**CNC nesting router with automatic tool change**

**Who needs it**
- Furniture shops that cut cabinet parts out of whole panels. One operator should lay a panel on, start the job and collect the parts at the far end.
- About 200 machines a year.

**What it must do**
- Working travel 1,300 × 2,800 × 200 mm.
- Panels up to 1,220 × 2,800 mm, 9 to 25 mm thick and up to 110 kg. Cuts go right through, over the whole panel.
- Spindle 9 kW, 24,000 rpm.
- Twelve tools in ISO 30 holders, which customers already own, up to 3 kg each with cutter. A change takes no more than 12 s.
- Rapid speed 80 m/min along and across the panel, 20 m/min up and down.
- Parts true to ±0.2 mm.
- Finished sheets leave at the rear without being lifted, onto the customer's table, 850 mm high.

**Where it stands**
- Floor space 5.2 × 3.2 m, with everything that moves at the end of its way. Height 3.2 m.
- No more than 2,700 kg without the control cabinet. Moved by forklift, tines 150 × 50 mm.
- Shop floors up to 15 mm out of level.
- Fine wood dust, all day.

**What it connects to**
- Control cabinet, vacuum pump and dust extractor stand apart.
- Pump hose 63 mm, extractor hose 140 mm.
- 380 V three-phase, compressed air at 6 bar.
- The cabinet's cables unplug for transport, and no plug may fit a wrong socket.

**Safety**
- An emergency stop within reach on both long sides.

**Design reasoning**

**What has to move**

The floor space settles the first question. A table that carries the panel under a fixed bridge sweeps twice the panel's length, 5.6 m, and I have 5.2. So the panel lies still and a gantry travels over it.

The hardest cut comes from the spindle. Nine kilowatts at 12,000 rpm is 7.2 N m, and on a 12 mm cutter that is 7.2 / 0.006 = 1,200 N sideways. At 24,000 rpm it is half that.

The twelve tools could stand in a row at the end of the bed, but then each change may cost a drive of nearly 3 m and back, and the row lengthens the machine. A carousel on the head would need a circle of 12 × 100 / π = 382 mm, and every cut would carry its mass. I hang the row under the beam instead, with forks 100 mm apart from x = -550 to 550. An air cylinder pushes it 150 mm forward, from 212 to 362 mm ahead of the beam's middle, which is where the spindle is. The gantry can stay where it is, and the spindle moves only across and up or down. The price is mass on the gantry and a long steel tray, 20 mm thick, held near its middle. I estimate that its ends sink 0.15 mm with twelve 3 kg tools.

**A frame that stays straight**

The beam is a 200 × 300 × 8 tube in S235. Its height comes from the rails: they sit 230 mm apart on 35 mm pads, which needs 265 mm of flat face, and the tube has 268 between its corner radii. Between column centres 1,704 mm apart, 1,200 N bends it 0.011 mm (I = 52.6 × 10⁶ mm⁴). The cutter, 472 mm below the beam's axis, twists it by another 0.014 mm at the tip. A 150 mm square tube of the same wall would twist 4.5 times as much.

The bed's side beams are 100 × 200 × 8 tubes on three legs each. Half the gantry, about 3.1 kN, sags one by 0.09 mm between legs if I count the ends as free; the welds make it less. With two legs a side the span doubles and the sag grows eightfold.

At 200 a year I weld the bed, columns and beam from sawn tube and laser-cut plate. They are relieved by vibration, and only then are the seats of rails and racks milled, each with a 4 mm shoulder to push against. This asks for welded pads with stock on them, since an 8 mm tube wall can't give it.

**Eighty metres a minute**

A ball screw won't do along the bed. At 40 mm diameter and 3.5 m length its critical speed is about 15.1 × 36 / 3,500² × 10⁷ = 440 rpm, or 18 m/min with a 40 mm lead. I take helical racks, module 1.5, with a 30-tooth pinion: 150 mm a turn. Behind a 5:1 planetary reducer the servo turns at 2,667 rpm for 80 m/min, under its limit of 3,000.

- **Along (Y):** one servo a side, so the gantry can't skew. Each gives 5.39 × 5 × 0.95 / 0.02387 = 1,072 N, and 2,825 N at peak. I estimate the gantry with its head at 630 kg, so 5 m/s² takes 3,150 N of the 5,650 N available. Full torque ends at 1,500 rpm, so acceleration flattens above 45 m/min.
- **Across (X):** the same drive once. Its 1,072 N lies below the 1,200 N extreme, which peak torque covers for short spells only, so longer cuts have to be limited to 6.4 N m at the spindle, which isn't set yet.
- **Up and down (Z):** a 25 × 10 ball screw, direct, with a brake in the motor because the slide would fall. It gives 3,048 N; the slide weighs about 500 N. 20 m/min is 2,000 rpm. At its peak the motor could press down with 14.2 × 0.9 × 2π / 0.01 = 8.0 kN, which thrusts the screw upward, and the cap over its upper bearings bears about 4 kN. So the drive has to be limited to 7 N m downward, or 4.0 kN. That leaves nothing over for the pull of the cap's own screws, so before release it has to become thicker than 6 mm.

A gantry coasting at full speed brings 0.5 × 630 × 1.33² = 560 J. That is far too much for small polyurethane buffers, and a dead drive can't brake it. So two hydraulic shock absorbers of 680 J wait at each end, with 50 mm of stroke. If the drives still push at their peak, each takes 280 + 2,825 × 0.05 = 421 J, which is 8.4 kN on average and, I estimate, 10.5 kN at its highest. This acts 70 mm off the side beam, so the brackets are 25 mm thick: 10,500 × 70 / 6,250 = 118 MPa, where 14 mm would see 375 MPa. With the carriage at one end the nearer sees about 132 MPa, and S235 this thick yields at 225. The price is braking way. Behind the limit switch 70 mm are left, and the drives at their peak need 560 / 5,650 = 0.099 m, so a gantry that overruns at full speed ends on the absorbers.

The reducer's 20 mm shaft carries the pinion overhung. At peak the teeth push with 2.8 kN round and 1.1 kN outward, 23.5 mm from where the shaft steps up, and with 1.0 kN along it, 23.9 mm off its axis. Together that is √(66² + (26 + 24)²) = 83 N m, or 105 MPa; the torque of 67 N m brings it to 129 MPa. Keyway, fatigue and output bearings aren't in that: the reducer's maker still has to confirm these loads. The rail blocks have room to spare: with Z right down, 1,200 N at the tip loads the lower X blocks with 1,200 × 587 / 230 / 2 = 1.5 kN each, against 26.5 kN.

Carriage, slide and spindle plates are milled from 6061, since they ride on everything else.

**Cutting through, and clearing the table**

An 18 mm MDF spoilboard lies on a grooved phenolic deck with six vacuum zones. At the bottom of Z a 12 × 70 cutter ends at 848 mm, 15 mm into the board and 3 mm above the deck. The board may be skimmed by 10 mm and still stands above the balls of the outfeed.

To unload, a steel hood under the beam drops 70 mm. At the front end of Y its front wall comes down 7 mm ahead of a panel laid to the locating pins, then the gantry drives it back. The wall ends 3 mm above the board and the panel passes under a 31 mm mouth, so 9 to 25 mm fits. At a friction of 0.5 the push is 540 N. Two short profile rails take it, so the air cylinders only lift.

A brush hood follows the spindle. Chips leave through 125 mm hose to a tee with a 140 mm outlet, and a mast on the gantry guides the extractor's hose.

**Other pieces and wiring**

Covers are laser-cut, folded DC01. The front cover is drawn from ABS sheet over one raised tool, which asks for 3° of draft and generous radii. The hose funnel and pinion guards are sintered from PA12, as no tool pays at these numbers. Spindle, rails, racks, reducers, servos, cylinders and cable chains are bought. The spindle is air-cooled, so no coolant runs through the chains.

The cabinet's cables plug into fifteen sockets on the bed that differ in thread or key; only its earth lead is bolted on. From there the wiring runs through a chain on the left, up the column, along the inside of the beam and through a second chain to the head. Two covered hand holes in the beam let the loom be led in.

Assembly goes upward: bed, Y rails and racks, table, the bed's side panels, columns, drives, beam, tool row and pusher, carriage, Z, spindle, ducts, cables, and the other covers. Each rack drive sits in slots, so its mesh can be set and the whole drive comes out in one piece.

**Against the brief**

- Travel: met, 1,300 × 3,070 × 220 mm.
- Panel size, thickness and through cuts: met, with 20 mm or more past every edge and 15 mm below. But a 25 mm panel needs a cutter with more than the drawn 25 mm of edge. The outer 84 mm along each long edge has no suction grooves, so narrow parts there hold less well; how narrow is to be tested.
- 110 kg panel: met on the table, as the push takes 540 N of the Y drives' 2,144 N. Laying it on alone takes a lifter, still to be asked of the buyer.
- Spindle 9 kW, 24,000 rpm: met by the bought unit.
- Twelve ISO 30 tools: met. 3 kg each: missed when the gantry ends on its front absorbers. There a tool pulls with 3 × 1.33² / 0.1 = 53 N and the jaws open at about 35 N, so the forks need a latch. The tray's sag is to be tested.
- Change in 12 s: to be tested; spindle run-down decides it.
- 80 and 20 m/min: met by motor speed.
- ±0.2 mm: to be tested.
- Unloading at 850 mm: missed at the end of the push. The balls stand at 852, but the push ends with the panel's last 0.53 m still on them. A 9 mm panel slips under the blade 0.26 m sooner, once it drops off the spoilboard. Someone has to draw the rest off by hand, until 3 below is done.
- Floor space: met by the machine alone, 4.63 × about 2.8 m with the gantry's absorbers pressed in and the carriage at a buffer. That leaves 0.57 m for the gate and the light curtain of 2 below, and about 0.4 m across for the fences and ropes. At 5 m/s² the gantry takes 1.33 / 5 = 0.27 s to stop, while a person walks 1.6 × 0.27 = 0.43 m toward it: to be tested. Height: met, 2.85 m.
- Mass: about 2,200 kg estimated, to be weighed.
- Forklift: met for the tines' size, at 1.8 m long. The pockets are 168 × 58 mm inside, but the gantry has to stand near the middle for balance, and its drive covers then keep the truck 0.39 m off the bed. Whether the buyer's truck carries 2,200 kg 1.09 m ahead of the tines' heels is still to be asked. Four spare X buffer brackets from the box hold it there, screwed to the side beams against both ends of its feet. If a lorry brakes at 0.8 g, each takes 630 × 7.85 / 2 = 2,470 N, and at the first screw hole 2,470 × 68 / 1,143 = 147 MPa, where S235 yields at 235. They come off before the first start, so the model has only their threads. Floor: met, 20 mm of adjustment.
- Dust: wipers, rail guards and gasketed boxes; to be tested.
- Hoses and plugs: met, 63 and 140 mm and fifteen sockets. Supply: the bought parts have to be ordered for 380 V and 6 bar. Earth lead: missed, since it is unbolted; it needs a plug of its own.
- Emergency stops: missed at the ends of travel. There is one on each drive cover, but it moves with the gantry and can be more than 3 m from the operator, so 1 below has to come with the machine.

There are two more weak spots. The carriage's buffers suit slow contact: I estimate the carriage with its head at 140 kg, so coasting at full speed it brings 0.5 × 140 × 1.33² = 124 J, too much for one small polyurethane buffer, and a dead drive can't brake it. That waits for 4 below. And nothing on the gantry senses a person in its way, so it mustn't run before 2 below is in place.

Next to do; none of it is in the model below yet, and all five hold up its release:

1. Run a rope-pull emergency stop along each long side, outside the fence of 2 and wired in with the two buttons. Where its posts stand has to be worked out with that fence.
2. Supply a fence for the sides, with the button station moved outside it, a sliding gate at the front that stays locked until gantry and spindle stand still, and a light curtain with close-set beams at the rear, which stops both for a person but not for a panel leaving. The curtain's distance depends on the stopping time, still to be measured, and may cost more floor.
3. Give the pusher a second blade with its own lift, 0.53 m behind the first and low enough for 9 mm panels on the balls. It adds mass and a second push, and a 9 mm panel has to slide on a little past the spoilboard's end to make room for it: to be tested.
4. Fit a hydraulic shock absorber at each end of the carriage's way, for at least 124 J plus the drive's push, on a bracket stout enough for it.
5. Give the tool forks a latch, the Z screw's upper bearings a thicker cap and the earth lead a plug of its own, and set the torque limits of the spindle and the Z drive.

design.py (build123d, millimetres) builds the pieces and their assembly, and ends with product, the parts list, where each made piece names the folder of its shop programs. Part 1 of 6:

FILE: design.py
"""Moving-gantry nesting router with a travelling row of twelve tools, 1300 x 2800 x 200 mm.

Sizes are in the machine's axes: x across the bed, y along it to the rear. It stands with its rear toward +x.
The bed's origin is on the floor under its middle, the gantry's under the middle of the beam, the
head's under the beam in line with the spindle. Pieces that share a hole pattern share that origin.
The control cabinet, the vacuum pump and the extractor stand apart and are left out.
"""

import functools
from math import acos, atan, atan2, cos, degrees, hypot, pi, radians, sin, tan

from build123d import *


# ---- Pose and travels
GANTRY_Y, HEAD_X = -570, 30
Y_REACH, X_REACH = 1535, 650  # between limit switch and absorber the gantry has 70 to brake in; the carriage has 280 before its buffer
Z_RANGE = (-200, 20)  # at the top the spindle's nose passes over the parked pull studs
HOOD_DOWN, HOOD_UP = -25, 125  # down, the brush sweeps the sheet in a through cut; up, it passes over the parked pull studs
HOOD_STROKE, ROW_STROKE, PUSHER_STROKE, PIN_STROKE = HOOD_UP - HOOD_DOWN, 150, 70, 30

# ---- Metric screws: ISO 261 pitch, ISO 273 clearance, heads of ISO 4762 and 7380, nuts of ISO 4032
PITCH = {3: 0.5, 4: 0.7, 5: 0.8, 6: 1, 8: 1.25, 10: 1.5, 12: 1.75, 20: 2.5}
CLEAR = {3: 3.4, 4: 4.5, 5: 5.5, 6: 6.6, 8: 9, 10: 11, 12: 13.5}
CAP_HEAD = {3: 5.5, 4: 7, 5: 8.5, 6: 10, 8: 13, 10: 16, 12: 18}
HEX_KEY = {3: 2.5, 4: 3, 5: 4, 6: 5, 8: 6, 10: 8, 12: 10, 20: 10}
BUTTON_HEAD = {4: (7.6, 2.2, 2.5), 5: (9.5, 2.75, 3), 6: (10.5, 3.3, 4)}
NUT = {4: (7, 3.2), 5: (8, 4.7), 6: (10, 5.2), 8: (13, 6.8)}
TAPPING_PILOT = 3.3  # for an ST4.2 screw
HEAD_DOWEL, TIGHT, SLIP, REAMER_PILOT = (6, 20), 5.98, 6.02, 5.8  # a dowel is pressed into one part and slips into the other
ROUND_REACH, SHEET_SLOT = 250, 4  # a long sheet's holes are round so far from their middle; the others are slots, which a screw's head covers


def both(size):
    return (-size, size)


def about(middle, width):
    return (middle - width / 2, middle + width / 2)


def row(count, pitch, middle=0):
    return [middle + (k - (count - 1) / 2) * pitch for k in range(count)]


def grid(us, vs):
    return [(u, v) for u in us for v in vs]


def shifted(spots, by):
    return [(u + by[0], v + by[1]) for u, v in spots]


def circle(diameter, angles, middle=(0, 0)):
    return [(middle[0] + diameter / 2 * cos(radians(a)), middle[1] + diameter / 2 * sin(radians(a))) for a in angles]


CORNERS = (45, 135, 225, 315)

# ---- Stock
SHEET, STOUT, WALL, PLATE, LONG_FOLD_R = 1.5, 2, 8, 20, 6
EDGE_BREAK = 0.3  # on the open cut edges of pieces that are too large to tumble

# ---- Profile rails to ISO 12090, sizes 25 and 30
RAIL_25 = dict(wide=23, high=22, waist=16.6, pitch=60, hole=7, head=11, sink=9, top=40, gap=5.5, block=(84, 58, 48), square=35, thread=6, deep=8)
RAIL_30 = dict(wide=28, high=26, waist=20.5, pitch=80, hole=9, head=14, sink=12, top=45, gap=6, block=(97.4, 70, 60), square=40, thread=8, deep=10)
CAP_T, RAIL_PAD_T = 2.5, 12
SHOULDER_W, SHOULDER_H = 6, 4  # the milled edge that a rail or a rack is pushed against
RACK_PAD = (3, 28)  # from the rack's pitch line: the pad ends behind the roots, clear of the pinion

# ---- Bed frame
BED_X, BED_Y, BED_TOP = 700, 2015, 705
SIDE_BEAM_X, SIDE_BEAM_Z = (600, BED_X), (505, BED_TOP)
LEG_X, LEG_W, LEG_Y, SOLE_T = (550, BED_X), 200, row(3, 1915), 20
SOLE_X, SOLE_W, JACK_X, TOE_Y, TOE = (538, 772), 224, 738, both(72), (64, 78)
SOLE_Z, JACK_L, JACK_PAD, ANCHOR_AT = (10, 10 + SOLE_T), 60, (70, 8), (745, 44)  # 20 of adjustment, and a hole for an M12 floor anchor
TUBE, TUBE_WALL, LOWER_Z = 100, 6, 165
CROSS_Y, CROSS_Z = row(8, 545, -42.5), 635
TIE_Y, TIE_Z = (CROSS_Y[0], 0, -CROSS_Y[0]), 300
FORK_Y, FORK, FORK_WALL, FORK_MITRE = both(430), (180, 70), 6, 20
BEARER_X, BEARER_Y, BEARER_Z, BEARER_W = (190, 555), (-1820, 1935), (685, 805), 80
RISER_X, RISER_END_T = BEARER_X[1] + BEARER_W / 2, 10
DECK_PAD = (50, 10)
Y_RAIL_L, Y_RAIL_Z = 4000, 668
Y_RAIL_HOLES = grid(row(50, RAIL_30["pitch"]), [Y_RAIL_Z])
Y_RACK_PAD_T, Y_RACK_Z = 20, 604.5
SWITCH, SWITCH_NOSE, SWITCH_GAP, OVERRUN = 18, 12, 2, 9  # a flag's edge nears the sensor's nose, and trips it 6 beyond the range
Y_SWITCH, X_SWITCH, Z_SWITCH = (130, 531.5), (95, 20), (40, 1552)
Y_FLAG_L, X_FLAG_L, FLAG_LIP, FLAG_FOOT, FLAG_HOLE = 140, 310, (-7.5, 4.5), 26, 17  # a flag covers its sensor right up to the buffer
Y_BUFFER_Z, Y_BUFFER_OUT, X_BUFFER_OUT = 569, 70, 57
BUFFER_ANGLE, BUFFER_HOLES, Y_BUFFER_W, X_BUFFER_W = (65, 14), (30, 52), 60, 44
Y_BUFFER_ANGLE, Y_ABSORBER, Y_ABSORBER_NUT = (130, 25), (45, 1.5, 125), (45, 55, 10)  # foot, thickness; thread, pitch, length; thread, flats, height
Y_BUFFER_HOLES, X_BUFFER_HOLES = grid((45, 115), both(17)), grid(BUFFER_HOLES, [0])

# ---- Table
DECK, DECK_Y, DECK_TOP = (1220, 1495, 30), (-1087.5, 407.5), 845
ZONE_X, GRID, GRID_CELLS, GROOVE = row(3, 372.5), 50, (6, 29), 6
PORT_D, PORT_Y, SPIGOT_L = 32, GRID / 2, 70
CORD, CORD_CELLS = (7, 9), (25, GRID_CELLS[1])  # front and rear: each runs in the last groove under the spoilboard's end
T_SLOT, T_SLOT_FLOOR, T_SLOT_SEAT = (30, 16, 1400), 4, 16.5  # takes M8 hammer nuts, dropped in from above
T_SLOT_X, T_SLOT_HOLES = [*both(BEARER_X[0]), *both(BEARER_X[1])], row(5, 325)
SPOILBOARD, SPOILBOARD_Y = (1220, 2800, 18), -245
PIN_OUT, PIN_Z, PIN_EARS, FRONT_PIN_Y = 24, 758, 29, -1657
PIN_REED = (12, -25, PIN_OUT + 22)
SIDE_PIN_Y, SETTER_Y, SETTER_TOP = row(3, 1100, -250), -1740, 858  # the tool setter stands ahead of the sheet, out of every cut
STATION_Y, STATION_Z, STATION_EARS = -1370, 775, 80
OUTFEED_Y, OUTFEED_TOP, STOP_LIP, BALLS = (1162, 1941), 832, 20, grid(row(5, 270), row(4, 195, 1575))
SKIRT_Z, SKIRT_HOLES = (709, 813), grid((-1800, -1600, -900, -100, 500, 1100), [775])
OUTFEED_HOLES, APRON_HOLES = grid((1220, 1880), [740]), grid(row(3, 480), [795])
GUARD_HOLES = grid([660], row(10, 430))
GUARD = [(632, BED_TOP), (690, BED_TOP), (738, 765)]
MANIFOLD, MANIFOLD_WALL, MANIFOLD_Y, MAIN_D = 80, 6, (-800, 1990), 63
MANIFOLD_Z = TIE_Z + TUBE / 2 + MANIFOLD / 2
VALVE_Y, VALVE_EARS = [y for k in (2, 3) for y in row(3, 120, sum(CROSS_Y[k:k + 2]) / 2)], 36

# ---- Bed covers
PANEL_X, PLINTH_X, PLINTH_Z, PANEL_TOP, CREASE_Z = 712, 741.5, (117, 197), 537, (502, 513)
POST_Y = 170
WINDOW = [(200, 226, 4), (1605, 226, 25), (1655, 285, 55), (1530, 455, 12), (200, 455, 4)]
PANEL_HOLES, POST_HOLES = grid((300, 1090, 1680, 1985), [528]), grid(both(120), [528])
PANEL_BOLTS, POST_BOLTS = grid((195, 1985), [178]), grid(both(146), [178])
INFILL_Y, INFILL_Z, INFILL_HOLES = (50, 1865), (190, 490), grid((65, 1850), (230, 460))
HATCH, HATCH_AT, HATCH_HOLES = (220, 80), (1765, 452), grid(both(100), both(30))
POST_INLAY = (54, (220, 485))
GAUGE_AT, GAUGE_HOLES = (220, 500), circle(76, (90, 210, 330))
FRONT_Y, FRONT_R, FRONT_EDGE_R, PLINTH_OUT, FRONT_WALL, FRONT_DRAFT = -2082, 58, 16, 28, 3.9, 3
RECESS, RECESS_DEEP, LIP_R, ROOT_R, BROW_R, BROW_DROP = (342, 258, 445), 22, 11, 2.5, 28, 15
INLAY_X, INLAY_Z, INLAY_STEP, INLAY_T = (466, 496), (212, 680), (434, 575), 3
FRONT_BOLTS = [*grid(both(370), [CROSS_Z]), *grid(both(300), [TIE_Z])]
REAR_X, REAR_Z = 625, (160, 460)

# ---- Rack drives: z is the motor's axis from the reducer's face, y points to the rack
MODULE, TEETH, TOOTH_PITCH, PRESSURE, BACKLASH = 1.5, 30, 5, 20, 0.12
HELIX = acos(MODULE * pi / TOOTH_PITCH)
PINION_R = TEETH * TOOTH_PITCH / 2 / pi
RACK, RACK_L, RACK_HOLE, RACK_HOLES = 19, 1000, 9.5, row(8, 125)
RACK_TO_FACE, REDUCER_L, RATIO = 37, 135, 5
REDUCER_D, REDUCER_PILOT, REDUCER_BOLTS, REDUCER_SHAFT = 80, 60, circle(70, CORNERS), (20, 36)
SERVO_FLANGE, SERVO_PILOT, SERVO_BOLTS, SERVO_SHAFT = 130, 110, circle(145, CORNERS), (19, 48)
SERVO_L, BRAKE_SERVO_L, PLUG_OUT, SERVO_TORQUE = 140, 187, 92, (5.39, 14.2)
DRIVE_PLATE, DRIVE_BOLTS = (190, 100, 12), grid(both(80), both(32))
DRIVE_NOTCH, MESH_SLOT = 88, 6
PINION_GUARD, PINION_GUARD_HOLES = (27, 2.5, 19), grid(both(38), [0])

# ---- Gantry sides
FOOT_X, FOOT_LEDGE = (BED_X + RAIL_PAD_T + RAIL_30["top"], 779), 3
FOOT_CLAMP_HOLES = grid((-150, -50, 50, 150), [714])  # they hold the plate while it is faced
FOOT_Y, FOOT_Z, Y_BLOCKS = 312, (505, 750), both(255)
Y_DRIVE_Z = Y_RACK_Z - PINION_R
COLUMN, COLUMN_Z = 190, (FOOT_Z[1], 1130)
COLUMN_X = FOOT_X[0] + COLUMN / 2
SEAT_X, SEAT_Y, KNEE, KNEE_Y = 962, 217, 165, both(195)
RIB, RIB_W, RIB_T = (108, 280), 72, 6
CAP_X, CAP_Y, CAP_BOLTS, CAP_DOWELS = (690, 1010), 102, grid((720, 982), both(74)), [(720, 0), (985, 0)]
CAP_GUSSET, CAP_GUSSET_Y, DOWEL, DOWEL_HOLE = (52, 90), both(32), (10, 36), 9.98
LOOM_HOLE = 80
SWITCH_WAY, SWITCH_HOLES = (175, 522), both(5.5)
TOW_HOLES, TOW_T = grid((-262, -218), [516]), 3
COVER_X, COVER = 1090, [(222, 736), (294, 603), (232, 503)]
COVER_R, COVER_TABS, STOP_AT = 20, (0.14, 0.55), (1020, 0.45)
BAND, BAND_T = (67, 88), 3

# ---- Beam
BEAM_X, BEAM_Y, BEAM_Z = 1115, 100, (1170, 1470)
BEAM_MID, BEAM_RIB_X = sum(BEAM_Z) / 2, both(951)
X_RAIL_L, X_RAIL_Z = 2220, (1205, 1435)
X_RAIL_HOLES = row(37, RAIL_25["pitch"])
X_RACK_Y, X_RACK_PAD_T, X_BUFFER_Y = -42.5, 10, -15
HAND_HOLE, HAND_HOLE_AT, BEAM_COVER, BEAM_COVER_HOLES = 90, grid(both(830), [1290]), 120, grid(both(48), both(48))  # over the columns, to lead the loom in
GANTRY_BOX_X, OILER_X, OILER_HOLES, OIL_WAY, OIL_WAY_D = -300, -1030, grid(both(60), [70]), (-680, 1365), 25

# ---- Hose mast
MAST, MAST_WALL, MAST_R, MAST_Y = 25, 2, 75, both(60)
MAST_PATH = [(-1270, 1168), (-1270, 2652), (-545, 2652)]
MAST_STUB_Z, MAST_BOLTS = (1192, 1345), grid(both(25), (1192, 1300))
RING, RUNG = (178, 3, 40), (40, 6)
RING_Z, RING_X, MAST_TIE_Z = (1520, 1985, 2370), (-1000, -570), 2550

# ---- Tool row, for ISO 30 holders (DIN 69871, 7:24 taper)
TOOL_X, TOOL_Y, GAUGE_D, TAPER_L = row(12, 100), -212, 31.75, 48.4
TRAY_Z, TRAY_Y, TRAY_X, TRAY_ROOT = (1035, 1055), (-170, -100), 595, (152, 25)
FORK_HOLES, FORK_T, HOLDER_GROOVE = grid(both(18), [62]), 7.8, (42, -15, -7)
FORK_MOUTH, FORK_SLITS = 39, both(15)  # a holder springs the jaws apart with about 35 N
ROW_RAIL_X, ROW_RAIL_Y, ROW_RAIL_L, ROW_RAIL_HOLES, ROW_PAD_L = both(120), 40, 340, 6, 350
TRAY_POST, TRAY_POST_Y, ROW_BLOCKS = (50, 140), 110, both(45)
ROW_STOP_T, ROW_STOP_Z, ROW_OVERTRAVEL = 10, 1095, 5  # both ways the row ends on stops, short of the cylinder's ends; the front ones set the forks under the spindle
RETURN_STOP_X, RETURN_STOP_Y = both(65), -71  # they meet the lug
ABSORBER, THIN_NUT = (12, 1, 50), (12, 18, 6)  # thread, pitch, length; thread, flats, height
ROW_PAD, ROW_LUG, ROW_LUG_T, ROW_LUG_HOLES = (80, 160, 25), (150, 55, 90), 8, grid(both(40), [-74])
ROW_CYLINDER_Y = -92

# ---- Twin-rod air cylinders: width, thickness, length without stroke, rod, rod pitch, end plate, thread
TWIN_25 = dict(wide=73, thick=34, length=81, rod=12, rods=34, plate=11, thread=5)
TWIN_32 = dict(wide=96, thick=42, length=90, rod=16, rods=48, plate=17, thread=6)
REED_AT, FITTING_H = (14, 45), 12  # where a sensor finds the piston with the rods out
CHECK_VALVE, AIR_PORT = (18, 34), dict(size=9.73, depth=6, pitch=0.907)  # G1/8 to ISO 228

# ---- Pusher
PUSHER_X, PUSHER_Y, PUSHER_Z, PUSHER_T = 606, (-122, 165), (866, 955), 3  # at the front end of Y its front wall comes down ahead of a sheet that is laid to the pins
PUSHER_MOUTH = 894  # the sheet passes under the rear lip and the ends, and meets the front wall
BLADE, BLADE_Z, BLADE_HOLES = 8, (DECK_TOP + SPOILBOARD[2], 957), grid(row(4, 388), [932])
PUSHER_PORTS, PUSHER_PORT = grid(both(267), [60]), (100, 44)
LIFT_X, HANGER_X, HANGER_Z, HANGER_T = both(535), (-55, 130), (1035, 1325), 10
HANGER_BOLTS, HANGER_SLOT = grid(both(35), (1240, 1295)), 10  # the slots let the blade down as the spoilboard is skimmed
PUSHER_END_T, PUSHER_ARM, LIFT_RAIL_L, LIFT_RAIL_Z, LIFT_RAIL_HOLES = 5, (50, 13), 160, 1120, 3
LIFT_RAIL_X, LIFT_BLOCK_Z = both(PUSHER_X + PUSHER_END_T + PUSHER_ARM[0] / 2), LIFT_RAIL_Z - PUSHER_STROKE / 2
LIFT_Z = PUSHER_Z[1] + TWIN_32["plate"] + PUSHER_STROKE + 1

# ---- Carriage and Z slide
CARRIAGE_X, CARRIAGE_Y, CARRIAGE_Z = 125, (-177, -152), (1172, 1745)
X_BLOCKS = grid(both(80), X_RAIL_Z)
X_DRIVE = (-25, X_RACK_Y + PINION_R)
SHELF_Z, SHELF_Y = BEAM_Z[1] + X_RACK_PAD_T + RACK_TO_FACE, 45
SHELF_BOLTS = grid((-110, -35, 35, 110), [SHELF_Z + PLATE / 2])
RISER, Z_RAIL_X, Z_RAIL_L, Z_RAIL_Z = 30, both(80), 560, 1460
Z_RAIL_HOLES = row(10, RAIL_25["pitch"], Z_RAIL_Z)
Z_BLOCKS, Z_DOGS, Z_SWITCH_WAY = grid(Z_RAIL_X, (1430, 1650)), shifted([(SWITCH_NOSE, -Z_RANGE[1] - OVERRUN - CAP_HEAD[6] / 2)], Z_SWITCH), (28, 1595)
SCREW_Y, SCREW_Z, SCREW_D, LEAD, JOURNAL, SCREW_END = -218, (1171, 1631), 25, 10, (20, 53), (17, 25)
BEARING, SPACER_L = (20, 42, 12), 14  # 7004 and 6004
NIP = 0.2  # the outer rings stand proud of their block, so that the cap clamps them
HOUSING_Y, BEARING_BLOCK_Z = -244, (1611, 1655)
BEARING_BOLTS, BEARING_CAP_BOLTS, BEARING_CAP_T = grid(both(41), (1622, 1644)), grid(both(26), about(SCREW_Y, 30)), 6
NUT_Z, NUT_D, NUT_FLANGE_T = (1400, 1475), 40, 12
NUT_BOLTS, HOUSING_BOLTS = circle(51, (0, 45, 135, 180, 225, 315), (0, SCREW_Y)), grid(both(35), (1412, 1442))
TOP_BOLTS, BOTTOM_BOLTS, TOP_DOWELS, BOTTOM_DOWELS = (grid(xs, [sum(CARRIAGE_Y) / 2]) for xs in ((-113, -95, 95, 113), row(3, 36), both(36), both(114)))
RISER_DOWEL_Z, BEARING_DOWELS, HOUSING_DOWELS = about(Z_RAIL_Z, 360), grid(both(24), [1622]), grid(both(35), [1427])
MOUNT_DOWELS, SPINDLE_DOWELS = grid([0], (1350, 1660)), grid([0], (1385, 1485))
DOWEL_SLOT, DOWEL_SLOT_DEEP = 2, 11  # of two dowels that lie far apart, one locates the piece and the other only clocks it, in a slot
MOTOR_PLATE_T, TOP_BUFFERS, BOTTOM_BUFFERS = 15, grid(both(90), [-257]), grid(both(35), [SCREW_Y])
SLIDE_X, SLIDE_Y, SLIDE_Z = 110, (-267, -247), (1315, 1695)
MOUNT_X, MOUNT_Z, MOUNT_BOLTS = 102, (1320, 1695), grid(both(89), (1345, 1490, 1590))
SPINDLE, SPINDLE_Y, NOSE_Z, NOSE_D = 150, -362, 1128, 104  # a long nose, which ends inside the brush
CUTTER, CUTTER_TIP, FLUTE_L = (12, 70), 80, 25  # 30 out of its collet, it reaches to 3 above the deck
SPINDLE_Z, FAN_Z, SPINDLE_BOLTS = (1315, 1530), (1590, 1690), grid(both(45), (1345, 1425, 1505))
SHROUD_Y, SHROUD_Z, SHROUD_BEVEL, SHROUD_HOLES = -510, (1317, 1520), 32, grid([-310], (1345, 1495))
CAP_COVER_Y, CAP_COVER_Z, CAP_COVER_STEP, CAP_COVER_HOLES = -535, (1578, 1780), (-415, 1700), grid((-400, -320), (1605, 1675))
CAP_FRONT_HOLES, CAP_FLANGE = grid(both(60), (1591, 1712)), 24
HOOD_X, HOOD_Y, HOOD_Z, HOOD_T, HOOD_LIFT_Y = 110, (-640, -292), (1150, 1180), 3, -382
HOOD_LIFT_Z = HOOD_Z[1] + TWIN_25["plate"] + HOOD_UP + 1
BRUSH_Z, BRUSH_T, BRUSH_SCREW_Z = (1080, 1168), 6, 1159
BRUSH_SIDE, BRUSH_END = row(5, 70, sum(HOOD_Y) / 2), row(3, 70)
THROAT, THROAT_Y = (184, 100), -566
FUNNEL_BOLTS = grid(both(94), about(THROAT_Y, 116))

# ---- Head box and dust duct
BRACKET_T, BRACKET_Z, BRACKET_BOLTS = 4, 1620, grid(both(98), (1640, 1700))
BOX_X, BOX_Y, BOX_Z = 160, (CARRIAGE_Y[1] + WALL, 462), (1870, 2072)
LID_HOLES = grid(row(3, 240, 170), [BOX_Z[1] - 11])
HEAD_GLANDS, GLAND_D, GLAND_FLATS, GLAND_R, CONDUIT, CONDUIT_L = ((-128, 2010), (10, 2022)), 40, 46, 36, 34, 248
HEAD_VENT, HEAD_PLUG, PLUG_HOLE, BOX_LIP, LID_SETBACK = (-136, 1948), (35, 1955), 20.5, 18, 6
ARM_X, ARM_Y, ARM_Z, ARM_T = 100, (-550, -95), (2085, 2135), 3
DUCT, DUCT_WALL = 125, 2
ELBOW = [(-782, 2045), (-782, 2195), (-722, 2255), (-325, 2255)]
SADDLE_Y, SADDLE_T, SADDLE_BOLTS = (-548, -430), 4, grid(both(82), (-525, -455))
CUFF_AT, CUFF_L, TIE_RAIL = (-640, 1245), 36, (290, 30, 10, 12)
TEE_AT, TEE_D, TEE_H, TEE_BRANCH = (45, 365), 140, 318, (130, 128)
TEE_BOLTS, ARM_GUSSET_X = circle(160, CORNERS), 60
DAMPER_Y, DAMPER_TILT, DAMPER_HUB, DAMPER_LEVER = -82, 35, 70, (124, 43)  # the disc lies in the branch; its lever's length and slope

# ---- Cable chains: the slope of each link, from the fixed end on
LINK, LINK_W, LINK_H, LINK_BAR, LINK_HOLES, LINK_SWING = 80, 100, 50, 5, both(28), (-20, 36)
CHAIN_Y, CHAIN_END = 395, (190, 1922)
X_SLOPES = {
    0: [*[0] * 7, 16, 45, 79, 112, 134, 148, 152, 153, 153, 154, 156, 161, 180],
    -190: [*[0] * 4, 7, 15, 28, 52, 83, 113, 131, 141, 147, 153, 160, 162, 174, 180, 180, 180],
    -380: [*[0] * 3, 1, 14, 33, 59, 87, 112, 131, 146, 157, 163, *[166] * 3, 167, 173, 178, 180],
    -570: [*[0] * 2, 2, 15, 36, 63, 91, 116, 137, 152, 160, 166, 166, *[167] * 4, 173, 179, 180],
    175: [*[0] * 6, 2, 12, 30, 52, 76, 99, 119, 134, 146, 155, 162, 168, 173, 180],
    350: [*[0] * 7, 3, 13, 30, 52, 74, 96, 115, 131, 144, 154, 162, 171, 180],
    520: [*[0] * 8, 5, 16, 33, 52, 73, 93, 111, 127, 141, 154, 166, 180]}
Y_LINKS, Y_LYING, Y_BEND, Y_SAG, Y_CHAIN_END = 28, 7, 30, [187, 183, 177, 173, 180], 200
X_TRAY_X, X_TRAY_W, X_TRAY_H = (40, 975), 116, 28
X_CHAIN_Z = round(CHAIN_END[1] - sum(LINK * sin(radians(a)) for a in X_SLOPES[0]), 2)
X_TRAY_Z = X_CHAIN_Z - LINK_H / 2 - STOUT
TRAY_ARM, TRAY_ARM_X = (360, 120), (120, 410, 700)
Y_TRAY_X, Y_TRAY_Y, Y_TRAY_Z, Y_TRAY_W, Y_TRAY_H = -865, (-530, 1990), LOWER_Z - TUBE / 2, 170, 60
Y_ARM, Y_ARM_X, Y_ARM_Y, BED_BOX_Y = (60, 10), (-965, -620), (-250, 700, 1700), -700


def y_slopes(steps=0):
    """The Y chain lays one more link in its tray for each two pitches that the gantry travels back."""
    return [min(max(Y_BEND * (k - Y_LYING - steps), 0), 180) for k in range(Y_LINKS - len(Y_SAG))] + Y_SAG


def chain_reach(slopes):
    return sum(LINK * cos(radians(a)) for a in slopes), sum(LINK * sin(radians(a)) for a in slopes)


# ---- Terminal boxes and boards
CASE, CASE_BOLTS, CASE_LID_HOLES = (300, 200, 170), grid(both(100), both(70)), grid(both(45), [162])
GASKET_W, GASKET_T, LID_GAP = 10, 3, 2  # the lids squeeze their foam by a third
BOARD, BOARD_T, BOARD_HOLES, STANDOFF = (160, 80), 1.6, grid(row(3, 75), both(35)), 8
TRUNK_TERMINAL, TERMINALS = (-62, 0), grid(row(6, 20, 15), both(24))
CASE_BOARD, CASE_VALVES, AIR_VALVE_HOLES = (-55, 0), [(66, 22), (66, -38)], grid(both(8), [-9])
VALVE_COIL, VALVE_INLET, VALVE_OUTLETS = (55, 12, 18), (-25, 3, 18), [(2, 3, 18), (28, 3, 18)]
HEAD_BOARD, HEAD_VALVES, CONE_VALVE_AT, REGULATOR_AT = (-70, 260), [(-95, -10), (-95, 60)], (55, -10), (55, 60)
SOCKET_X, SOCKET_Z, SOCKET_BACK, CODING_STEP, EARTH_PIN = row(5, 56), row(3, 44, 78), 18, 70, 12
SOCKETS = {"Spindle": (40, 1.5, grid(SOCKET_X[:1], SOCKET_Z[2:])),  # each kind has a shell of its own size: thread, pitch, places
           "Servo": (23, 1, grid(SOCKET_X[1:], SOCKET_Z[2:])),
           "Encoder": (17, 1, grid(SOCKET_X[1:], SOCKET_Z[1:2])),
           "Trunk": (27, 1, grid(SOCKET_X[:3], SOCKET_Z[:1])),
           "Control": (12, 1, [(SOCKET_X[0], SOCKET_Z[1]), *grid(SOCKET_X[3:], SOCKET_Z[:1])])}
AIR_UNIT_AT, AIR_UNIT_HOLES, AIR_OUTLET, DUMP_COIL, PRESSURE_PLUG = (30, 0), grid((-25, 25), [88]), (55, 60, 38), (44, 108, 38), (37, 12, 38)
CASE_EARTH, MAIN_EARTH, HEAD_EARTH, LUG_END, BLAST_VALVE_AT = (72, 36), (70, 125), (110, 130), (0, 18, 3.2), (20, 1250)
WIRE_ENTRY, LOOM_ENTRY, ENTRY_WEB, BEAM_WAY = (40, 34), (100, 38), 2, 60
CASE_WAY, CASE_VENT, AIR_WAY, BED_BOX_LOOM, FLOOR_WAY, HEAD_WAY = (80, 60), (-60, 125), (-66, 60), (0, 100), (0, -66), (X_DRIVE[0], 150)
LEFT_WAYS, RIGHT_WAYS, WAY_D = grid([y + 75 for y in (SETTER_Y, *SIDE_PIN_Y)], [728]), [(STATION_Y + 135, 752)], 16
GAUGE_PORT, VACUUM_SWITCH_AT, VACUUM_SWITCH_L, BLAST_HOLES, NOZZLE_H = (0, 1800), (0, -385), 56, grid(LIFT_X, [-20]), 20

# ---- Sizes that follow from those above
DOG_SET = SWITCH + SWITCH_GAP + 6
RISER_SEATS, RISER_SLOTS = (grid(Z_RAIL_X, [z]) for z in RISER_DOWEL_Z)
ROW_CYLINDER_STROKE = ROW_STROKE + 2 * ROW_OVERTRAVEL
ROW_LUG_Y = ROW_CYLINDER_Y - ROW_OVERTRAVEL - 1 - TWIN_25["plate"]
CHANGE_Z = TRAY_Z[1] + FORK_T - HOLDER_GROOVE[2] - NOSE_Z  # where the groove of the spindle's holder is level with the forks
LID_TOP, LOOM_OUT = BOX_Z[1] + LID_GAP + STOUT, (-60, round(X_CHAIN_Z))
ROW_ROD_HOLES = grid(both(TWIN_25["wide"] / 2 - 8), [BEAM_Z[0] - ROW_PAD[2] - TWIN_25["thick"] / 2])
LIFT_ROD_HOLES = [(x + s, BEAM_Y + HANGER_T + TWIN_32["thick"] / 2) for x in LIFT_X for s in both(TWIN_32["wide"] / 2 - 8)]
X_CHAIN_X = HEAD_X + CHAIN_END[0] - chain_reach(X_SLOPES[0])[0]
Y_CHAIN_Y, Y_CHAIN_Z = GANTRY_Y + Y_CHAIN_END - chain_reach(y_slopes())[0], Y_TRAY_Z + SHEET + LINK_H / 2
Y_CHAIN_TOP = Y_CHAIN_Z + chain_reach(y_slopes())[1]
X_TRAY_HOLES = [(X_CHAIN_X + LINK / 2, CHAIN_Y + y) for y in LINK_HOLES]
Y_TRAY_HOLES = grid(LINK_HOLES, [Y_CHAIN_Y + LINK / 2])
HEAD_LINK_HOLES = [(CHAIN_END[0] + LINK / 2, CHAIN_Y + y) for y in LINK_HOLES]
FOOT_LINK_HOLES = [(Y_TRAY_X + x, Y_CHAIN_END + LINK / 2) for x in LINK_HOLES]


# ======================================================================== Features
# Each works inside the BuildPart that calls it. Across an axis, (u, v) are the two other coordinates in the order x, y, z.

CUT = Mode.SUBTRACT
ACROSS = {"x": Plane.YZ, "y": Plane.XZ, "z": Plane.XY}
ALONG = {"x": Vector(1, 0, 0), "y": Vector(0, 1, 0), "z": Vector(0, 0, 1)}
BELOW = (Align.CENTER, Align.CENTER, Align.MAX)


def on(face, level, spots):
    """Places on the face "+x", "-y"... at that level: z points out of it, and on upright faces y points up."""
    out = ALONG[face[1]] * (1 if face[0] == "+" else -1)
    right = ALONG["x"] if face[1] == "z" else ALONG["z"].cross(out)
    return [Location(Plane(ACROSS[face[1]].from_local_coords(spot) + ALONG[face[1]] * level, right, out)) for spot in spots]


def within(places, spots, lift=0):
    """The same spots at each of several places."""
    return [place * Pos(*spot, lift) for place in places for spot in spots]


def each(places, local):
    return [place * local for place in places]


def flipped(places):
    return [place * Rot(180, 0, 0) for place in places]


def behind(places, grip):
    """The places on the far side of what a screw passes through."""
    return flipped(each(places, Pos(0, 0, -grip)))


def around(middles, spots):
    return [spot for middle in middles for spot in shifted(spots, middle)]


def symmetric(points):
    """A whole outline from its right half."""
    return [*points, *[(-p[0], *p[1:]) for p in reversed(points)]]


def outline(points):
    """A sketch through corners (u, v) or (u, v, radius)."""
    with BuildSketch() as sketch:
        with BuildLine():
            Polyline(*[p[:2] for p in points], close=True)
        make_face()
        for p in points:
            if len(p) > 2 and p[2]:
                fillet(sketch.vertices().sort_by_distance(p[:2])[0], p[2])
    return sketch.sketch


def pad(axis, span, sketch, mode=Mode.ADD):
    extrude(Pos(ALONG[axis] * min(span)) * (ACROSS[axis] * sketch), abs(span[1] - span[0]), dir=ALONG[axis], mode=mode)


def prism(axis, span, points, mode=Mode.ADD):
    pad(axis, span, outline(points), mode)


def bar(axis, span, u, v, radius=0, mode=Mode.ADD):
    prism(axis, span, [(u[0], v[0], radius), (u[1], v[0], radius), (u[1], v[1], radius), (u[0], v[1], radius)], mode)


def block(x, y, z, mode=Mode.ADD):
    bar("z", z, x, y, mode=mode)


def rod(axis, span, diameter, spots=((0, 0),), mode=Mode.ADD):
    with Locations(*on("+" + axis, max(span), spots)):
        Cylinder(diameter / 2, abs(span[1] - span[0]), align=BELOW, mode=mode)


def hexagon(span, flats, mode=Mode.ADD):
    prism("z", span, circle(flats / cos(pi / 6), range(0, 360, 60)), mode)


def octagon(span, width, corner, middle=(0, 0)):
    a, b = width / 2, width / 2 - corner
    prism("z", span, shifted(symmetric([(b, -a), (a, -b), (a, b), (b, a)]), middle))


def box_tube(axis, span, u, v, wall=WALL):
    """Cold-formed hollow section to EN 10219."""
    bar(axis, span, u, v, 2 * wall)
    bar(axis, span, (u[0] + wall, u[1] - wall), (v[0] + wall, v[1] - wall), wall, CUT)


def round_tube(axis, span, diameter, wall, spots=((0, 0),)):
    rod(axis, span, diameter, spots)
    rod(axis, span, diameter - 2 * wall, spots, CUT)


def turned(points, mode=Mode.ADD):
    """Revolves corners (radius, z) about z."""
    revolve(Plane.XZ * outline(points), Axis.Z, mode=mode)


def fold_section(points, thickness):
    """The section of bent sheet that lies left of a line; a corner's third number is its inside radius, else one thickness."""
    ways = [(Vector(b[:2]) - Vector(a[:2])).normalized() for a, b in zip(points, points[1:])]
    near, far = [], []
    for p, before, after in zip(points, [ways[0], *ways], [*ways, ways[-1]]):
        q = Vector(p[:2]) + ALONG["z"].cross(before + after) * (thickness / (1 + before.dot(after)))
        turn, inside = before.cross(after).Z, p[2] if len(p) > 2 else thickness
        radii = (0, 0) if abs(turn) < 1e-9 else (inside, inside + thickness)[::-1 if turn > 0 else 1]
        near.append((*p[:2], radii[0]))
        far.append((q.X, q.Y, radii[1]))
    return near + far[::-1]


def folded(axis, span, points, thickness=SHEET):
    prism(axis, span, fold_section(points, thickness))


def pan(x, y, z, thickness=SHEET):
    """A folded pan with its floor at z[0] and the rims of its four walls at z[1]."""
    relief = 2 * thickness
    for axis, span, (a, b) in (("y", y, x), ("x", x, y)):
        line = [(a, z[1]), (a, z[0]), (b, z[0]), (b, z[1])]
        folded(axis, (span[0] + relief, span[1] - relief), line if z[1] > z[0] else line[::-1], thickness)


def drill(places, diameter, depth):
    with Locations(*places):
        Cylinder(diameter / 2, depth, align=BELOW, mode=CUT)


def clear(places, size, depth):
    drill(places, CLEAR[size], depth)


def tap(places, size, depth=WALL):
    """A thread right through a wall."""
    drill(places, size, depth)


def tap_blind(places, size, depth):
    """A thread whose core hole goes three pitches deeper and ends in the drill's point."""
    core, bottom = (size - PITCH[size]) / 2, depth + 3 * PITCH[size]
    with BuildPart(mode=Mode.PRIVATE) as hole:
        turned([(0, 0), (size / 2, 0), (size / 2, -depth), (core, -depth), (core, -bottom), (0, -bottom - 0.6 * core)])
    with Locations(*places):
        add(hole.part, mode=CUT)


def ream_blind(places, diameter, short=2):
    """A seat for half a dowel; the reamer stops short of the end of its pilot hole, which ends in the drill's point."""
    depth, pilot = HEAD_DOWEL[1] / 2 + 3, REAMER_PILOT / 2
    with BuildPart(mode=Mode.PRIVATE) as hole:
        step = [(pilot, short - depth)] if short else []
        turned([(0, 0), (diameter / 2, 0), (diameter / 2, short - depth), *step, (pilot, -depth), (0, -depth - 0.6 * pilot)])
    with Locations(*places):
        add(hole.part, mode=CUT)


def opening(places, size, depth):
    with Locations(*places):
        Box(*size, depth, align=BELOW, mode=CUT)


def slot(axis, span, middles, length, width, rotation=90):
    """Slots along v, or with no rotation along u."""
    with BuildSketch(mode=Mode.PRIVATE) as slots:
        with Locations(*middles):
            SlotCenterToCenter(length, width, rotation=rotation)
    pad(axis, span, slots.sketch, CUT)


def clear_along_bed(axis, span, spots, size):
    """Screw holes of a sheet that is long in y: round ones locate its middle, and slots take up the error in pitch toward its ends."""
    k = "xz".index(axis)
    middle = (min(spot[k] for spot in spots) + max(spot[k] for spot in spots)) / 2
    near = [spot for spot in spots if abs(spot[k] - middle) <= ROUND_REACH]
    rod(axis, span, CLEAR[size], near, CUT)
    slot(axis, span, [spot for spot in spots if spot not in near], SHEET_SLOT, CLEAR[size], 90 * k)


def break_edges(sheet, thickness, size):
    """Chamfers both sides of all that has been cut so far; with no size the sheet stays as it leaves the laser."""
    def is_cut(face):
        lengths = [round(edge.length, 4) for edge in face.edges()]
        return thickness in lengths and 2 * face.area < thickness * sum(lengths)

    if size:
        rims = set(sheet.faces().filter_by(is_cut).edges())
        chamfer([edge for face in sheet.faces() if not is_cut(face) for edge in face.edges() if edge in rims], size)


def break_rim(pan_, thickness, size):
    """Chamfers the rims of a pan that is open below."""
    if size:
        chamfer(pan_.edges().group_by(Axis.Z)[0].filter_by(lambda edge: edge.length > 2 * thickness), size)


def counterbore(places, size, depth, sink):
    clear(places, size, depth)
    drill(places, CAP_HEAD[size] + 1, sink)


def bore(places, diameter, depth):
    """An H7 seat with a lead-in of 0.5."""
    drill(places, diameter, depth)
    with Locations(*places):
        Cone(diameter / 2, diameter / 2 + 0.5, 0.5, align=BELOW, mode=CUT)


def block_holes(middles, rail):
    return around(middles, grid(both(rail["square"] / 2), both(rail["square"] / 2)))


def twin_holes(twin, stroke):
    """A twin-rod cylinder's fixing holes, from the end where its rods leave."""
    return grid(both(twin["wide"] / 2 - 6), (25, twin["length"] + stroke - 80))


def twin_plate_holes(twin):
    return both(twin["wide"] / 2 - 8)


def flag_holes(length):
    return grid(both(length / 2 - 20), [FLAG_HOLE])


# ======================================================================== Bed frame

def make_side_beam():
    with BuildPart() as beam:
        box_tube("y", both(BED_Y), SIDE_BEAM_X, SIDE_BEAM_Z)
        tap(on("+x", BED_X, symmetric(PANEL_HOLES) + POST_HOLES), 5)
        tap(within(Y_FLAGS, flag_holes(Y_FLAG_L)), 5)
        tap(within(Y_BUFFERS, Y_BUFFER_HOLES) + within(TRANSPORT, X_BUFFER_HOLES), 8)
        tap(on("+z", BED_TOP, GUARD_HOLES), 5)
    return beam.part


def make_leg():
    with BuildPart() as leg:
        box_tube("z", (SOLE_Z[1], SIDE_BEAM_Z[0]), LEG_X, both(LEG_W / 2))
        tap(on("+x", BED_X, symmetric(INFILL_HOLES[:2])), 5)
        tap(on("+x", BED_X, symmetric(shifted(PANEL_BOLTS[1:], (-LEG_Y[2], 0)))), 6)
        tap(on("+y", LEG_W / 2, grid([REAR_X], REAR_Z)) + on("-y", -LEG_W / 2, grid([REAR_X], REAR_Z)), 5)
    return leg.part


def make_sole():
    with BuildPart() as sole:
        half = SOLE_W / 2
        prism("z", SOLE_Z, [(SOLE_X[0], -half, 5), (SOLE_X[1], -half, 30), (SOLE_X[1], half, 30), (SOLE_X[0], half, 5)])
        tap(on("+z", SOLE_Z[1], [(JACK_X, 0)]), 20, SOLE_T)
        clear(on("+z", SOLE_Z[1], [ANCHOR_AT]), 12, SOLE_T)
    return sole.part


def make_toe_gusset():
    with BuildPart() as gusset:
        prism("y", both(WALL / 2), [(0, 0), (TOE[0], 0), (*TOE, 60), (0, TOE[1])])
    return gusset.part


def make_lower_beam():
    with BuildPart() as beam:
        box_tube("y", (LEG_W / 2, LEG_Y[2] - LEG_W / 2), SIDE_BEAM_X, about(LOWER_Z, TUBE), TUBE_WALL)
        tap(on("+x", BED_X, [(at, z) for y, z in (POST_BOLTS[1], PANEL_BOLTS[0]) for at in (y, LEG_Y[2] - y)]), 6)
    return beam.part


def cross_tube(half, threads=()):
    with BuildPart() as tube:
        box_tube("x", both(half), both(TUBE / 2), both(TUBE / 2), TUBE_WALL)
        if threads:
            tap(on("-y", -TUBE / 2, [(x, 0) for x, z in threads]), 6)
    return tube.part


def make_cross_member():
    return cross_tube(SIDE_BEAM_X[0])


def make_front_cross_member():
    return cross_tube(SIDE_BEAM_X[0], FRONT_BOLTS[:2])


def make_leg_tie():
    return cross_tube(LEG_X[0], FRONT_BOLTS[2:])


def make_fork_tube(edge=EDGE_BREAK):
    with BuildPart() as tube:
        box_tube("x", both(BED_X + 20), both(FORK[0] / 2), both(FORK[1] / 2), FORK_WALL)
        lean = FORK[1] * tan(radians(FORK_MITRE))
        prism("y", both(FORK[0]), symmetric([(BED_X - lean, -FORK[1]), (BED_X + lean, FORK[1])]), Mode.INTERSECT)
        if edge:
            fillet(tube.faces().filter_by(lambda face: face.inner_wires()).edges(), edge)
    return tube.part


def ears(middles, half, z):
    return [(y + s, z) for y in middles for s in both(half)]


def bearer(right, left, ways=()):
    """A table bearer with M5 threads in its right and left walls, and ways for leads through both."""
    with BuildPart() as tube:
        box_tube("y", BEARER_Y, both(BEARER_W / 2), BEARER_Z, TUBE_WALL)
        tap(on("+x", BEARER_W / 2, right) + on("-x", -BEARER_W / 2, left), 5)
        if ways:
            drill(on("+x", BEARER_W / 2, ways), WAY_D, BEARER_W)
    return tube.part


FRONT_PIN_HOLES = ears([FRONT_PIN_Y], PIN_EARS, PIN_Z)
LEFT_HOLES = SKIRT_HOLES + ears([*SIDE_PIN_Y, SETTER_Y], PIN_EARS, PIN_Z)
RIGHT_HOLES = SKIRT_HOLES + ears([STATION_Y], STATION_EARS, STATION_Z)


def make_inner_bearer():
    return bearer(FRONT_PIN_HOLES, FRONT_PIN_HOLES)


def make_right_bearer():
    return bearer(RIGHT_HOLES + OUTFEED_HOLES, [], RIGHT_WAYS)


def make_left_bearer():
    return bearer([], LEFT_HOLES + OUTFEED_HOLES, LEFT_WAYS)


def make_table_rail():
    with BuildPart() as tube:
        box_tube("y", (OUTFEED_Y[0], BEARER_Y[1]), both(MAST / 2), (0, MAST), MAST_WALL)
    return tube.part


def make_bearer_end():
    with BuildPart() as plate:
        block(both(RISER_X), both(RISER_END_T / 2), BEARER_Z)
        tap(on("-y", -RISER_END_T / 2, APRON_HOLES), 5, RISER_END_T)
    return plate.part


def pad_bar(length, width, thickness, spots, size, edge=0):
    with BuildPart() as flat:
        block(both(length / 2), both(width / 2), (0, thickness))
        break_edges(flat, thickness, edge)
        tap(on("+z", thickness, spots), size, thickness)
    return flat.part


# Bed, columns and beam are straightened and stress-relieved by vibration after welding; then their seats are milled, and drilled last.
def rail_seat(rail, length, thickness):
    """A bar under z = 0, with a shoulder along one edge of the rail."""
    half = rail["wide"] / 2
    block(both(length / 2), both(half + SHOULDER_W), (-thickness, 0))
    block(both(length / 2), (-half - SHOULDER_W, -half), (0, SHOULDER_H))


def rail_pad(rail, length, holes):
    with BuildPart() as flat:
        rail_seat(rail, length, RAIL_PAD_T)
        tap(on("+z", 0, grid(row(holes, rail["pitch"]), [0])), rail["thread"], RAIL_PAD_T)
    return flat.part


def rack_pad(racks, thickness):
    with BuildPart() as flat:
        block(both(racks * RACK_L / 2), RACK_PAD, (-thickness, 0))
        block(both(racks * RACK_L / 2), (RACK - MODULE, RACK_PAD[1]), (0, SHOULDER_H))
        tap(on("+z", 0, rack_holes(racks)), 6, thickness)
    return flat.part


def make_deck_pad():
    return pad_bar(T_SLOT[2], *DECK_PAD, grid(T_SLOT_HOLES, [0]), 6)


def make_y_rail_pad():
    return rail_pad(RAIL_30, Y_RAIL_L, len(Y_RAIL_HOLES))


def rack_holes(count):
    return [(x + s, RACK_HOLE) for x in row(count, RACK_L) for s in RACK_HOLES]


def make_y_rack_pad():
    return rack_pad(Y_RAIL_L // RACK_L, Y_RACK_PAD_T)


def make_tray_bar(edge=EDGE_BREAK):
    return pad_bar(Y_ARM_X[1] - Y_ARM_X[0], *Y_ARM, [(Y_TRAY_X + x - sum(Y_ARM_X) / 2, 0) for x in both(CASE_BOLTS[-1][1])], 6, edge)


def buffer_bracket(out, wide, holes, section=BUFFER_ANGLE, thread=8):
    (foot, thick), top = section, out + max(18, thread / 2 + 10)
    with BuildPart() as angle:
        prism("y", both(wide / 2), [(0, 0), (foot, 0), (foot, thick), (thick, thick), (thick, top), (0, top)])
        clear(on("+z", thick, holes), 8, thick)
        tap(on("+x", thick, [(0, out)]), thread, thick)
    return angle.part


def make_y_buffer_bracket():
    return buffer_bracket(Y_BUFFER_OUT, Y_BUFFER_W, Y_BUFFER_HOLES, Y_BUFFER_ANGLE, Y_ABSORBER[0])


def make_x_buffer_bracket():
    return buffer_bracket(X_BUFFER_OUT, X_BUFFER_W, X_BUFFER_HOLES)


def flag(length, room, edge=0):
    """A Z-fold whose lip runs under a limit switch; room is the way from its seat to the switch's."""
    web, under = FLAG_LIP[1] - STOUT, room - SWITCH - SWITCH_GAP - STOUT
    with BuildPart() as strip:
        folded("x", both(length / 2), [(FLAG_LIP[0], under), (web, under), (web, 0), (FLAG_FOOT, 0)], STOUT)
        break_edges(strip, STOUT, edge)
        clear(on("+z", STOUT, flag_holes(length)), 5, STOUT)
    return strip.part


def make_y_flag():
    return flag(Y_FLAG_L, FOOT_X[0] - BED_X)


def make_x_flag(edge=EDGE_BREAK):
    return flag(X_FLAG_L, SHELF_Z - BEAM_Z[1], edge)


def make_manifold():
    with BuildPart() as tube:
        box_tube("y", MANIFOLD_Y, both(MANIFOLD / 2), both(MANIFOLD / 2), MANIFOLD_WALL)
        drill(on("+z", MANIFOLD / 2, grid([0], VALVE_Y)), 25, MANIFOLD_WALL)
        tap(on("+z", MANIFOLD / 2, [GAUGE_PORT]), 6, MANIFOLD_WALL)
        tap(on("+z", MANIFOLD / 2, [VACUUM_SWITCH_AT]), 10, MANIFOLD_WALL)
        tap(on("+z", MANIFOLD / 2, [(0, y) for y, z in ears(VALVE_Y, VALVE_EARS, 0)]), 6, MANIFOLD_WALL)
    return tube.part


def make_manifold_cap():
    with BuildPart() as cap:
        bar("y", both(MANIFOLD_WALL / 2), both(MANIFOLD / 2), both(MANIFOLD / 2), 2 * MANIFOLD_WALL)
    return cap.part


def make_manifold_flange():
    with BuildPart() as flange:
        add(make_manifold_cap())
        rod("y", both(MANIFOLD_WALL), MAIN_D - 6, mode=CUT)
    return flange.part


def make_vacuum_stub():
    with BuildPart() as stub:
        round_tube("y", (0, 80), MAIN_D, 3)  # takes the pump's 63 mm hose
    return stub.part


# ======================================================================== Table

def make_deck_plate():
    """Three vacuum zones between four seats for T-slot strips; its top is z = 0."""
    wide, long = (cells * GRID + GROOVE for cells in GRID_CELLS)
    with BuildPart() as deck:
        block(both(DECK[0] / 2), both(DECK[1] / 2), (-DECK[2], 0))
        for x in T_SLOT_X:
            bar("z", (-T_SLOT_SEAT, 0), about(x, T_SLOT[0] + 0.6), both(T_SLOT[2] / 2 + 8), 7, CUT)
        clear(on("+z", 0, grid(T_SLOT_X, T_SLOT_HOLES)), 6, DECK[2])
        drill(on("+z", 0, grid(ZONE_X, [PORT_Y])), PORT_D + 0.2, DECK[2])
        drill(on("+z", 0, grid(both(BEARER_X[0] + BEARER_W / 2 + PIN_OUT), [FRONT_PIN_Y - DECK_Y[0]])), 22, DECK[2])
        rim = outline([(x, y, GROOVE / 2) for x, y in symmetric([(wide / 2, -long / 2), (wide / 2, long / 2)])]).wire()
        lands = [place * Wire.make_rect(GRID - GROOVE, GRID - GROOVE) for place in GridLocations(GRID, GRID, *GRID_CELLS)]
        with Locations(*grid(ZONE_X, [0])):
            add(Solid.extrude(Face(rim, lands), (0, 0, -GROOVE)), mode=CUT, clean=False)
    return deck.part


T_SLOT_SECTION = symmetric([(T_SLOT[0] / 2, 0), (T_SLOT[0] / 2, T_SLOT[1]), (5.5, T_SLOT[1]), (5.5, 12), (11, 12), (11, T_SLOT_FLOOR)])


def make_t_slot_strip():
    with BuildPart() as strip:
        prism("y", both(T_SLOT[2] / 2), T_SLOT_SECTION)
        clear(on("-z", 0, grid([0], T_SLOT_HOLES)), 6, T_SLOT_FLOOR)
    return strip.part


def make_deck_spigot():
    with BuildPart() as spigot:
        round_tube("z", (-SPIGOT_L, 0), PORT_D, 2)
    return spigot.part


def make_spoilboard():
    with BuildPart() as board:
        block(both(SPOILBOARD[0] / 2), both(SPOILBOARD[1] / 2), (0, SPOILBOARD[2]))
    return board.part

def make_ball_table(edge=EDGE_BREAK):
    x, rear = RISER_X + STOUT, BEARER_Y[1] + RISER_END_T + STOUT + 1
    lip = SPOILBOARD_Y + SPOILBOARD[1] / 2 + STOUT + 0.5  # holds the spoilboard back while a sheet is pushed off
    with BuildPart() as table:
        folded("y", OUTFEED_Y, [(x, SKIRT_Z[0]), (x, OUTFEED_TOP), (-x, OUTFEED_TOP), (-x, SKIRT_Z[0])], STOUT)
        folded("x", both(x - 5), [(rear, OUTFEED_TOP - 40), (rear, OUTFEED_TOP), (lip, OUTFEED_TOP), (lip, OUTFEED_TOP + STOP_LIP)], STOUT)
        break_edges(table, STOUT, edge)
        clear(on("+z", OUTFEED_TOP, BALLS), 8, STOUT)
        clear(on("+x", x, OUTFEED_HOLES) + on("-x", -x, OUTFEED_HOLES), 5, STOUT)
    return table.part


def skirt(holes, notches):
    with BuildPart() as strip:
        block(both(STOUT / 2), (BEARER_Y[0] - RISER_END_T, OUTFEED_Y[0] - 1), SKIRT_Z)
        clear_along_bed("x", both(STOUT), holes, 5)
        rod("x", both(STOUT), WAY_D, notches, CUT)
    return strip.part


def make_right_skirt():
    return skirt(RIGHT_HOLES, RIGHT_WAYS)


def make_left_skirt():
    return skirt(LEFT_HOLES, LEFT_WAYS)


def make_apron(edge=EDGE_BREAK):
    back = BEARER_Y[0] - RISER_END_T
    with BuildPart() as apron:
        folded("x", both(RISER_X + STOUT), [(-BED_Y, BED_TOP), (back, BED_TOP), (back, SKIRT_Z[1])], STOUT)
        block(both(GUARD[0][0] - 1), (-BED_Y, back - 8), (BED_TOP, BED_TOP + STOUT))
        break_edges(apron, STOUT, edge)
        clear(on("+y", back, APRON_HOLES), 5, STOUT)
    return apron.part


def make_rail_guard(edge=EDGE_BREAK):
    with BuildPart() as guard:
        folded("y", both(Y_RAIL_L / 2), GUARD, STOUT)
        break_edges(guard, STOUT, edge)
        clear_along_bed("z", (BED_TOP, BED_TOP + STOUT), GUARD_HOLES, 5)
    return guard.part


# ======================================================================== Bed covers

def panel_blank(span):
    """Side panelling with its plinth, and the crease under its top edge."""
    line = [(PANEL_X + 10, PLINTH_Z[0]), (PLINTH_X, PLINTH_Z[0]), (PLINTH_X, PLINTH_Z[1]), (PANEL_X, PLINTH_Z[1] + 10),
            (PANEL_X, CREASE_Z[0]), (BED_X + SHEET, CREASE_Z[1]), (BED_X + SHEET, PANEL_TOP)]
    folded("y", span, [(*corner, LONG_FOLD_R) for corner in line])


def make_side_panel(edge=EDGE_BREAK):
    with BuildPart() as panel:
        panel_blank((POST_Y + 1, BED_Y))
        prism("x", about(PANEL_X, 6), WINDOW, CUT)
        bar("x", about(PANEL_X, 6), about(HATCH_AT[0], HATCH[0] - 40), about(HATCH_AT[1], HATCH[1] - 20), 5, CUT)
        break_edges(panel, SHEET, edge)
        clear_along_bed("x", (BED_X, BED_X + SHEET), PANEL_HOLES, 5)
        clear(on("+x", PLINTH_X, PANEL_BOLTS), 6, SHEET)
        drill(on("+x", PANEL_X, shifted(HATCH_HOLES, HATCH_AT)), TAPPING_PILOT, SHEET)
    return panel.part


def make_mirrored_side_panel(edge=EDGE_BREAK):
    with BuildPart() as panel:
        add(make_side_panel(edge))
        mirror(about=Plane.XZ, mode=Mode.REPLACE)
    return panel.part


def make_centre_panel(edge=EDGE_BREAK):
    with BuildPart() as panel:
        panel_blank(both(POST_Y))
        bar("x", about(PANEL_X, 6), both(POST_INLAY[0] / 2), POST_INLAY[1], 3, CUT)
        break_edges(panel, SHEET, edge)
        clear(on("-x", BED_X, POST_HOLES), 5, SHEET)
        clear(on("+x", PLINTH_X, POST_BOLTS), 6, SHEET)
    return panel.part
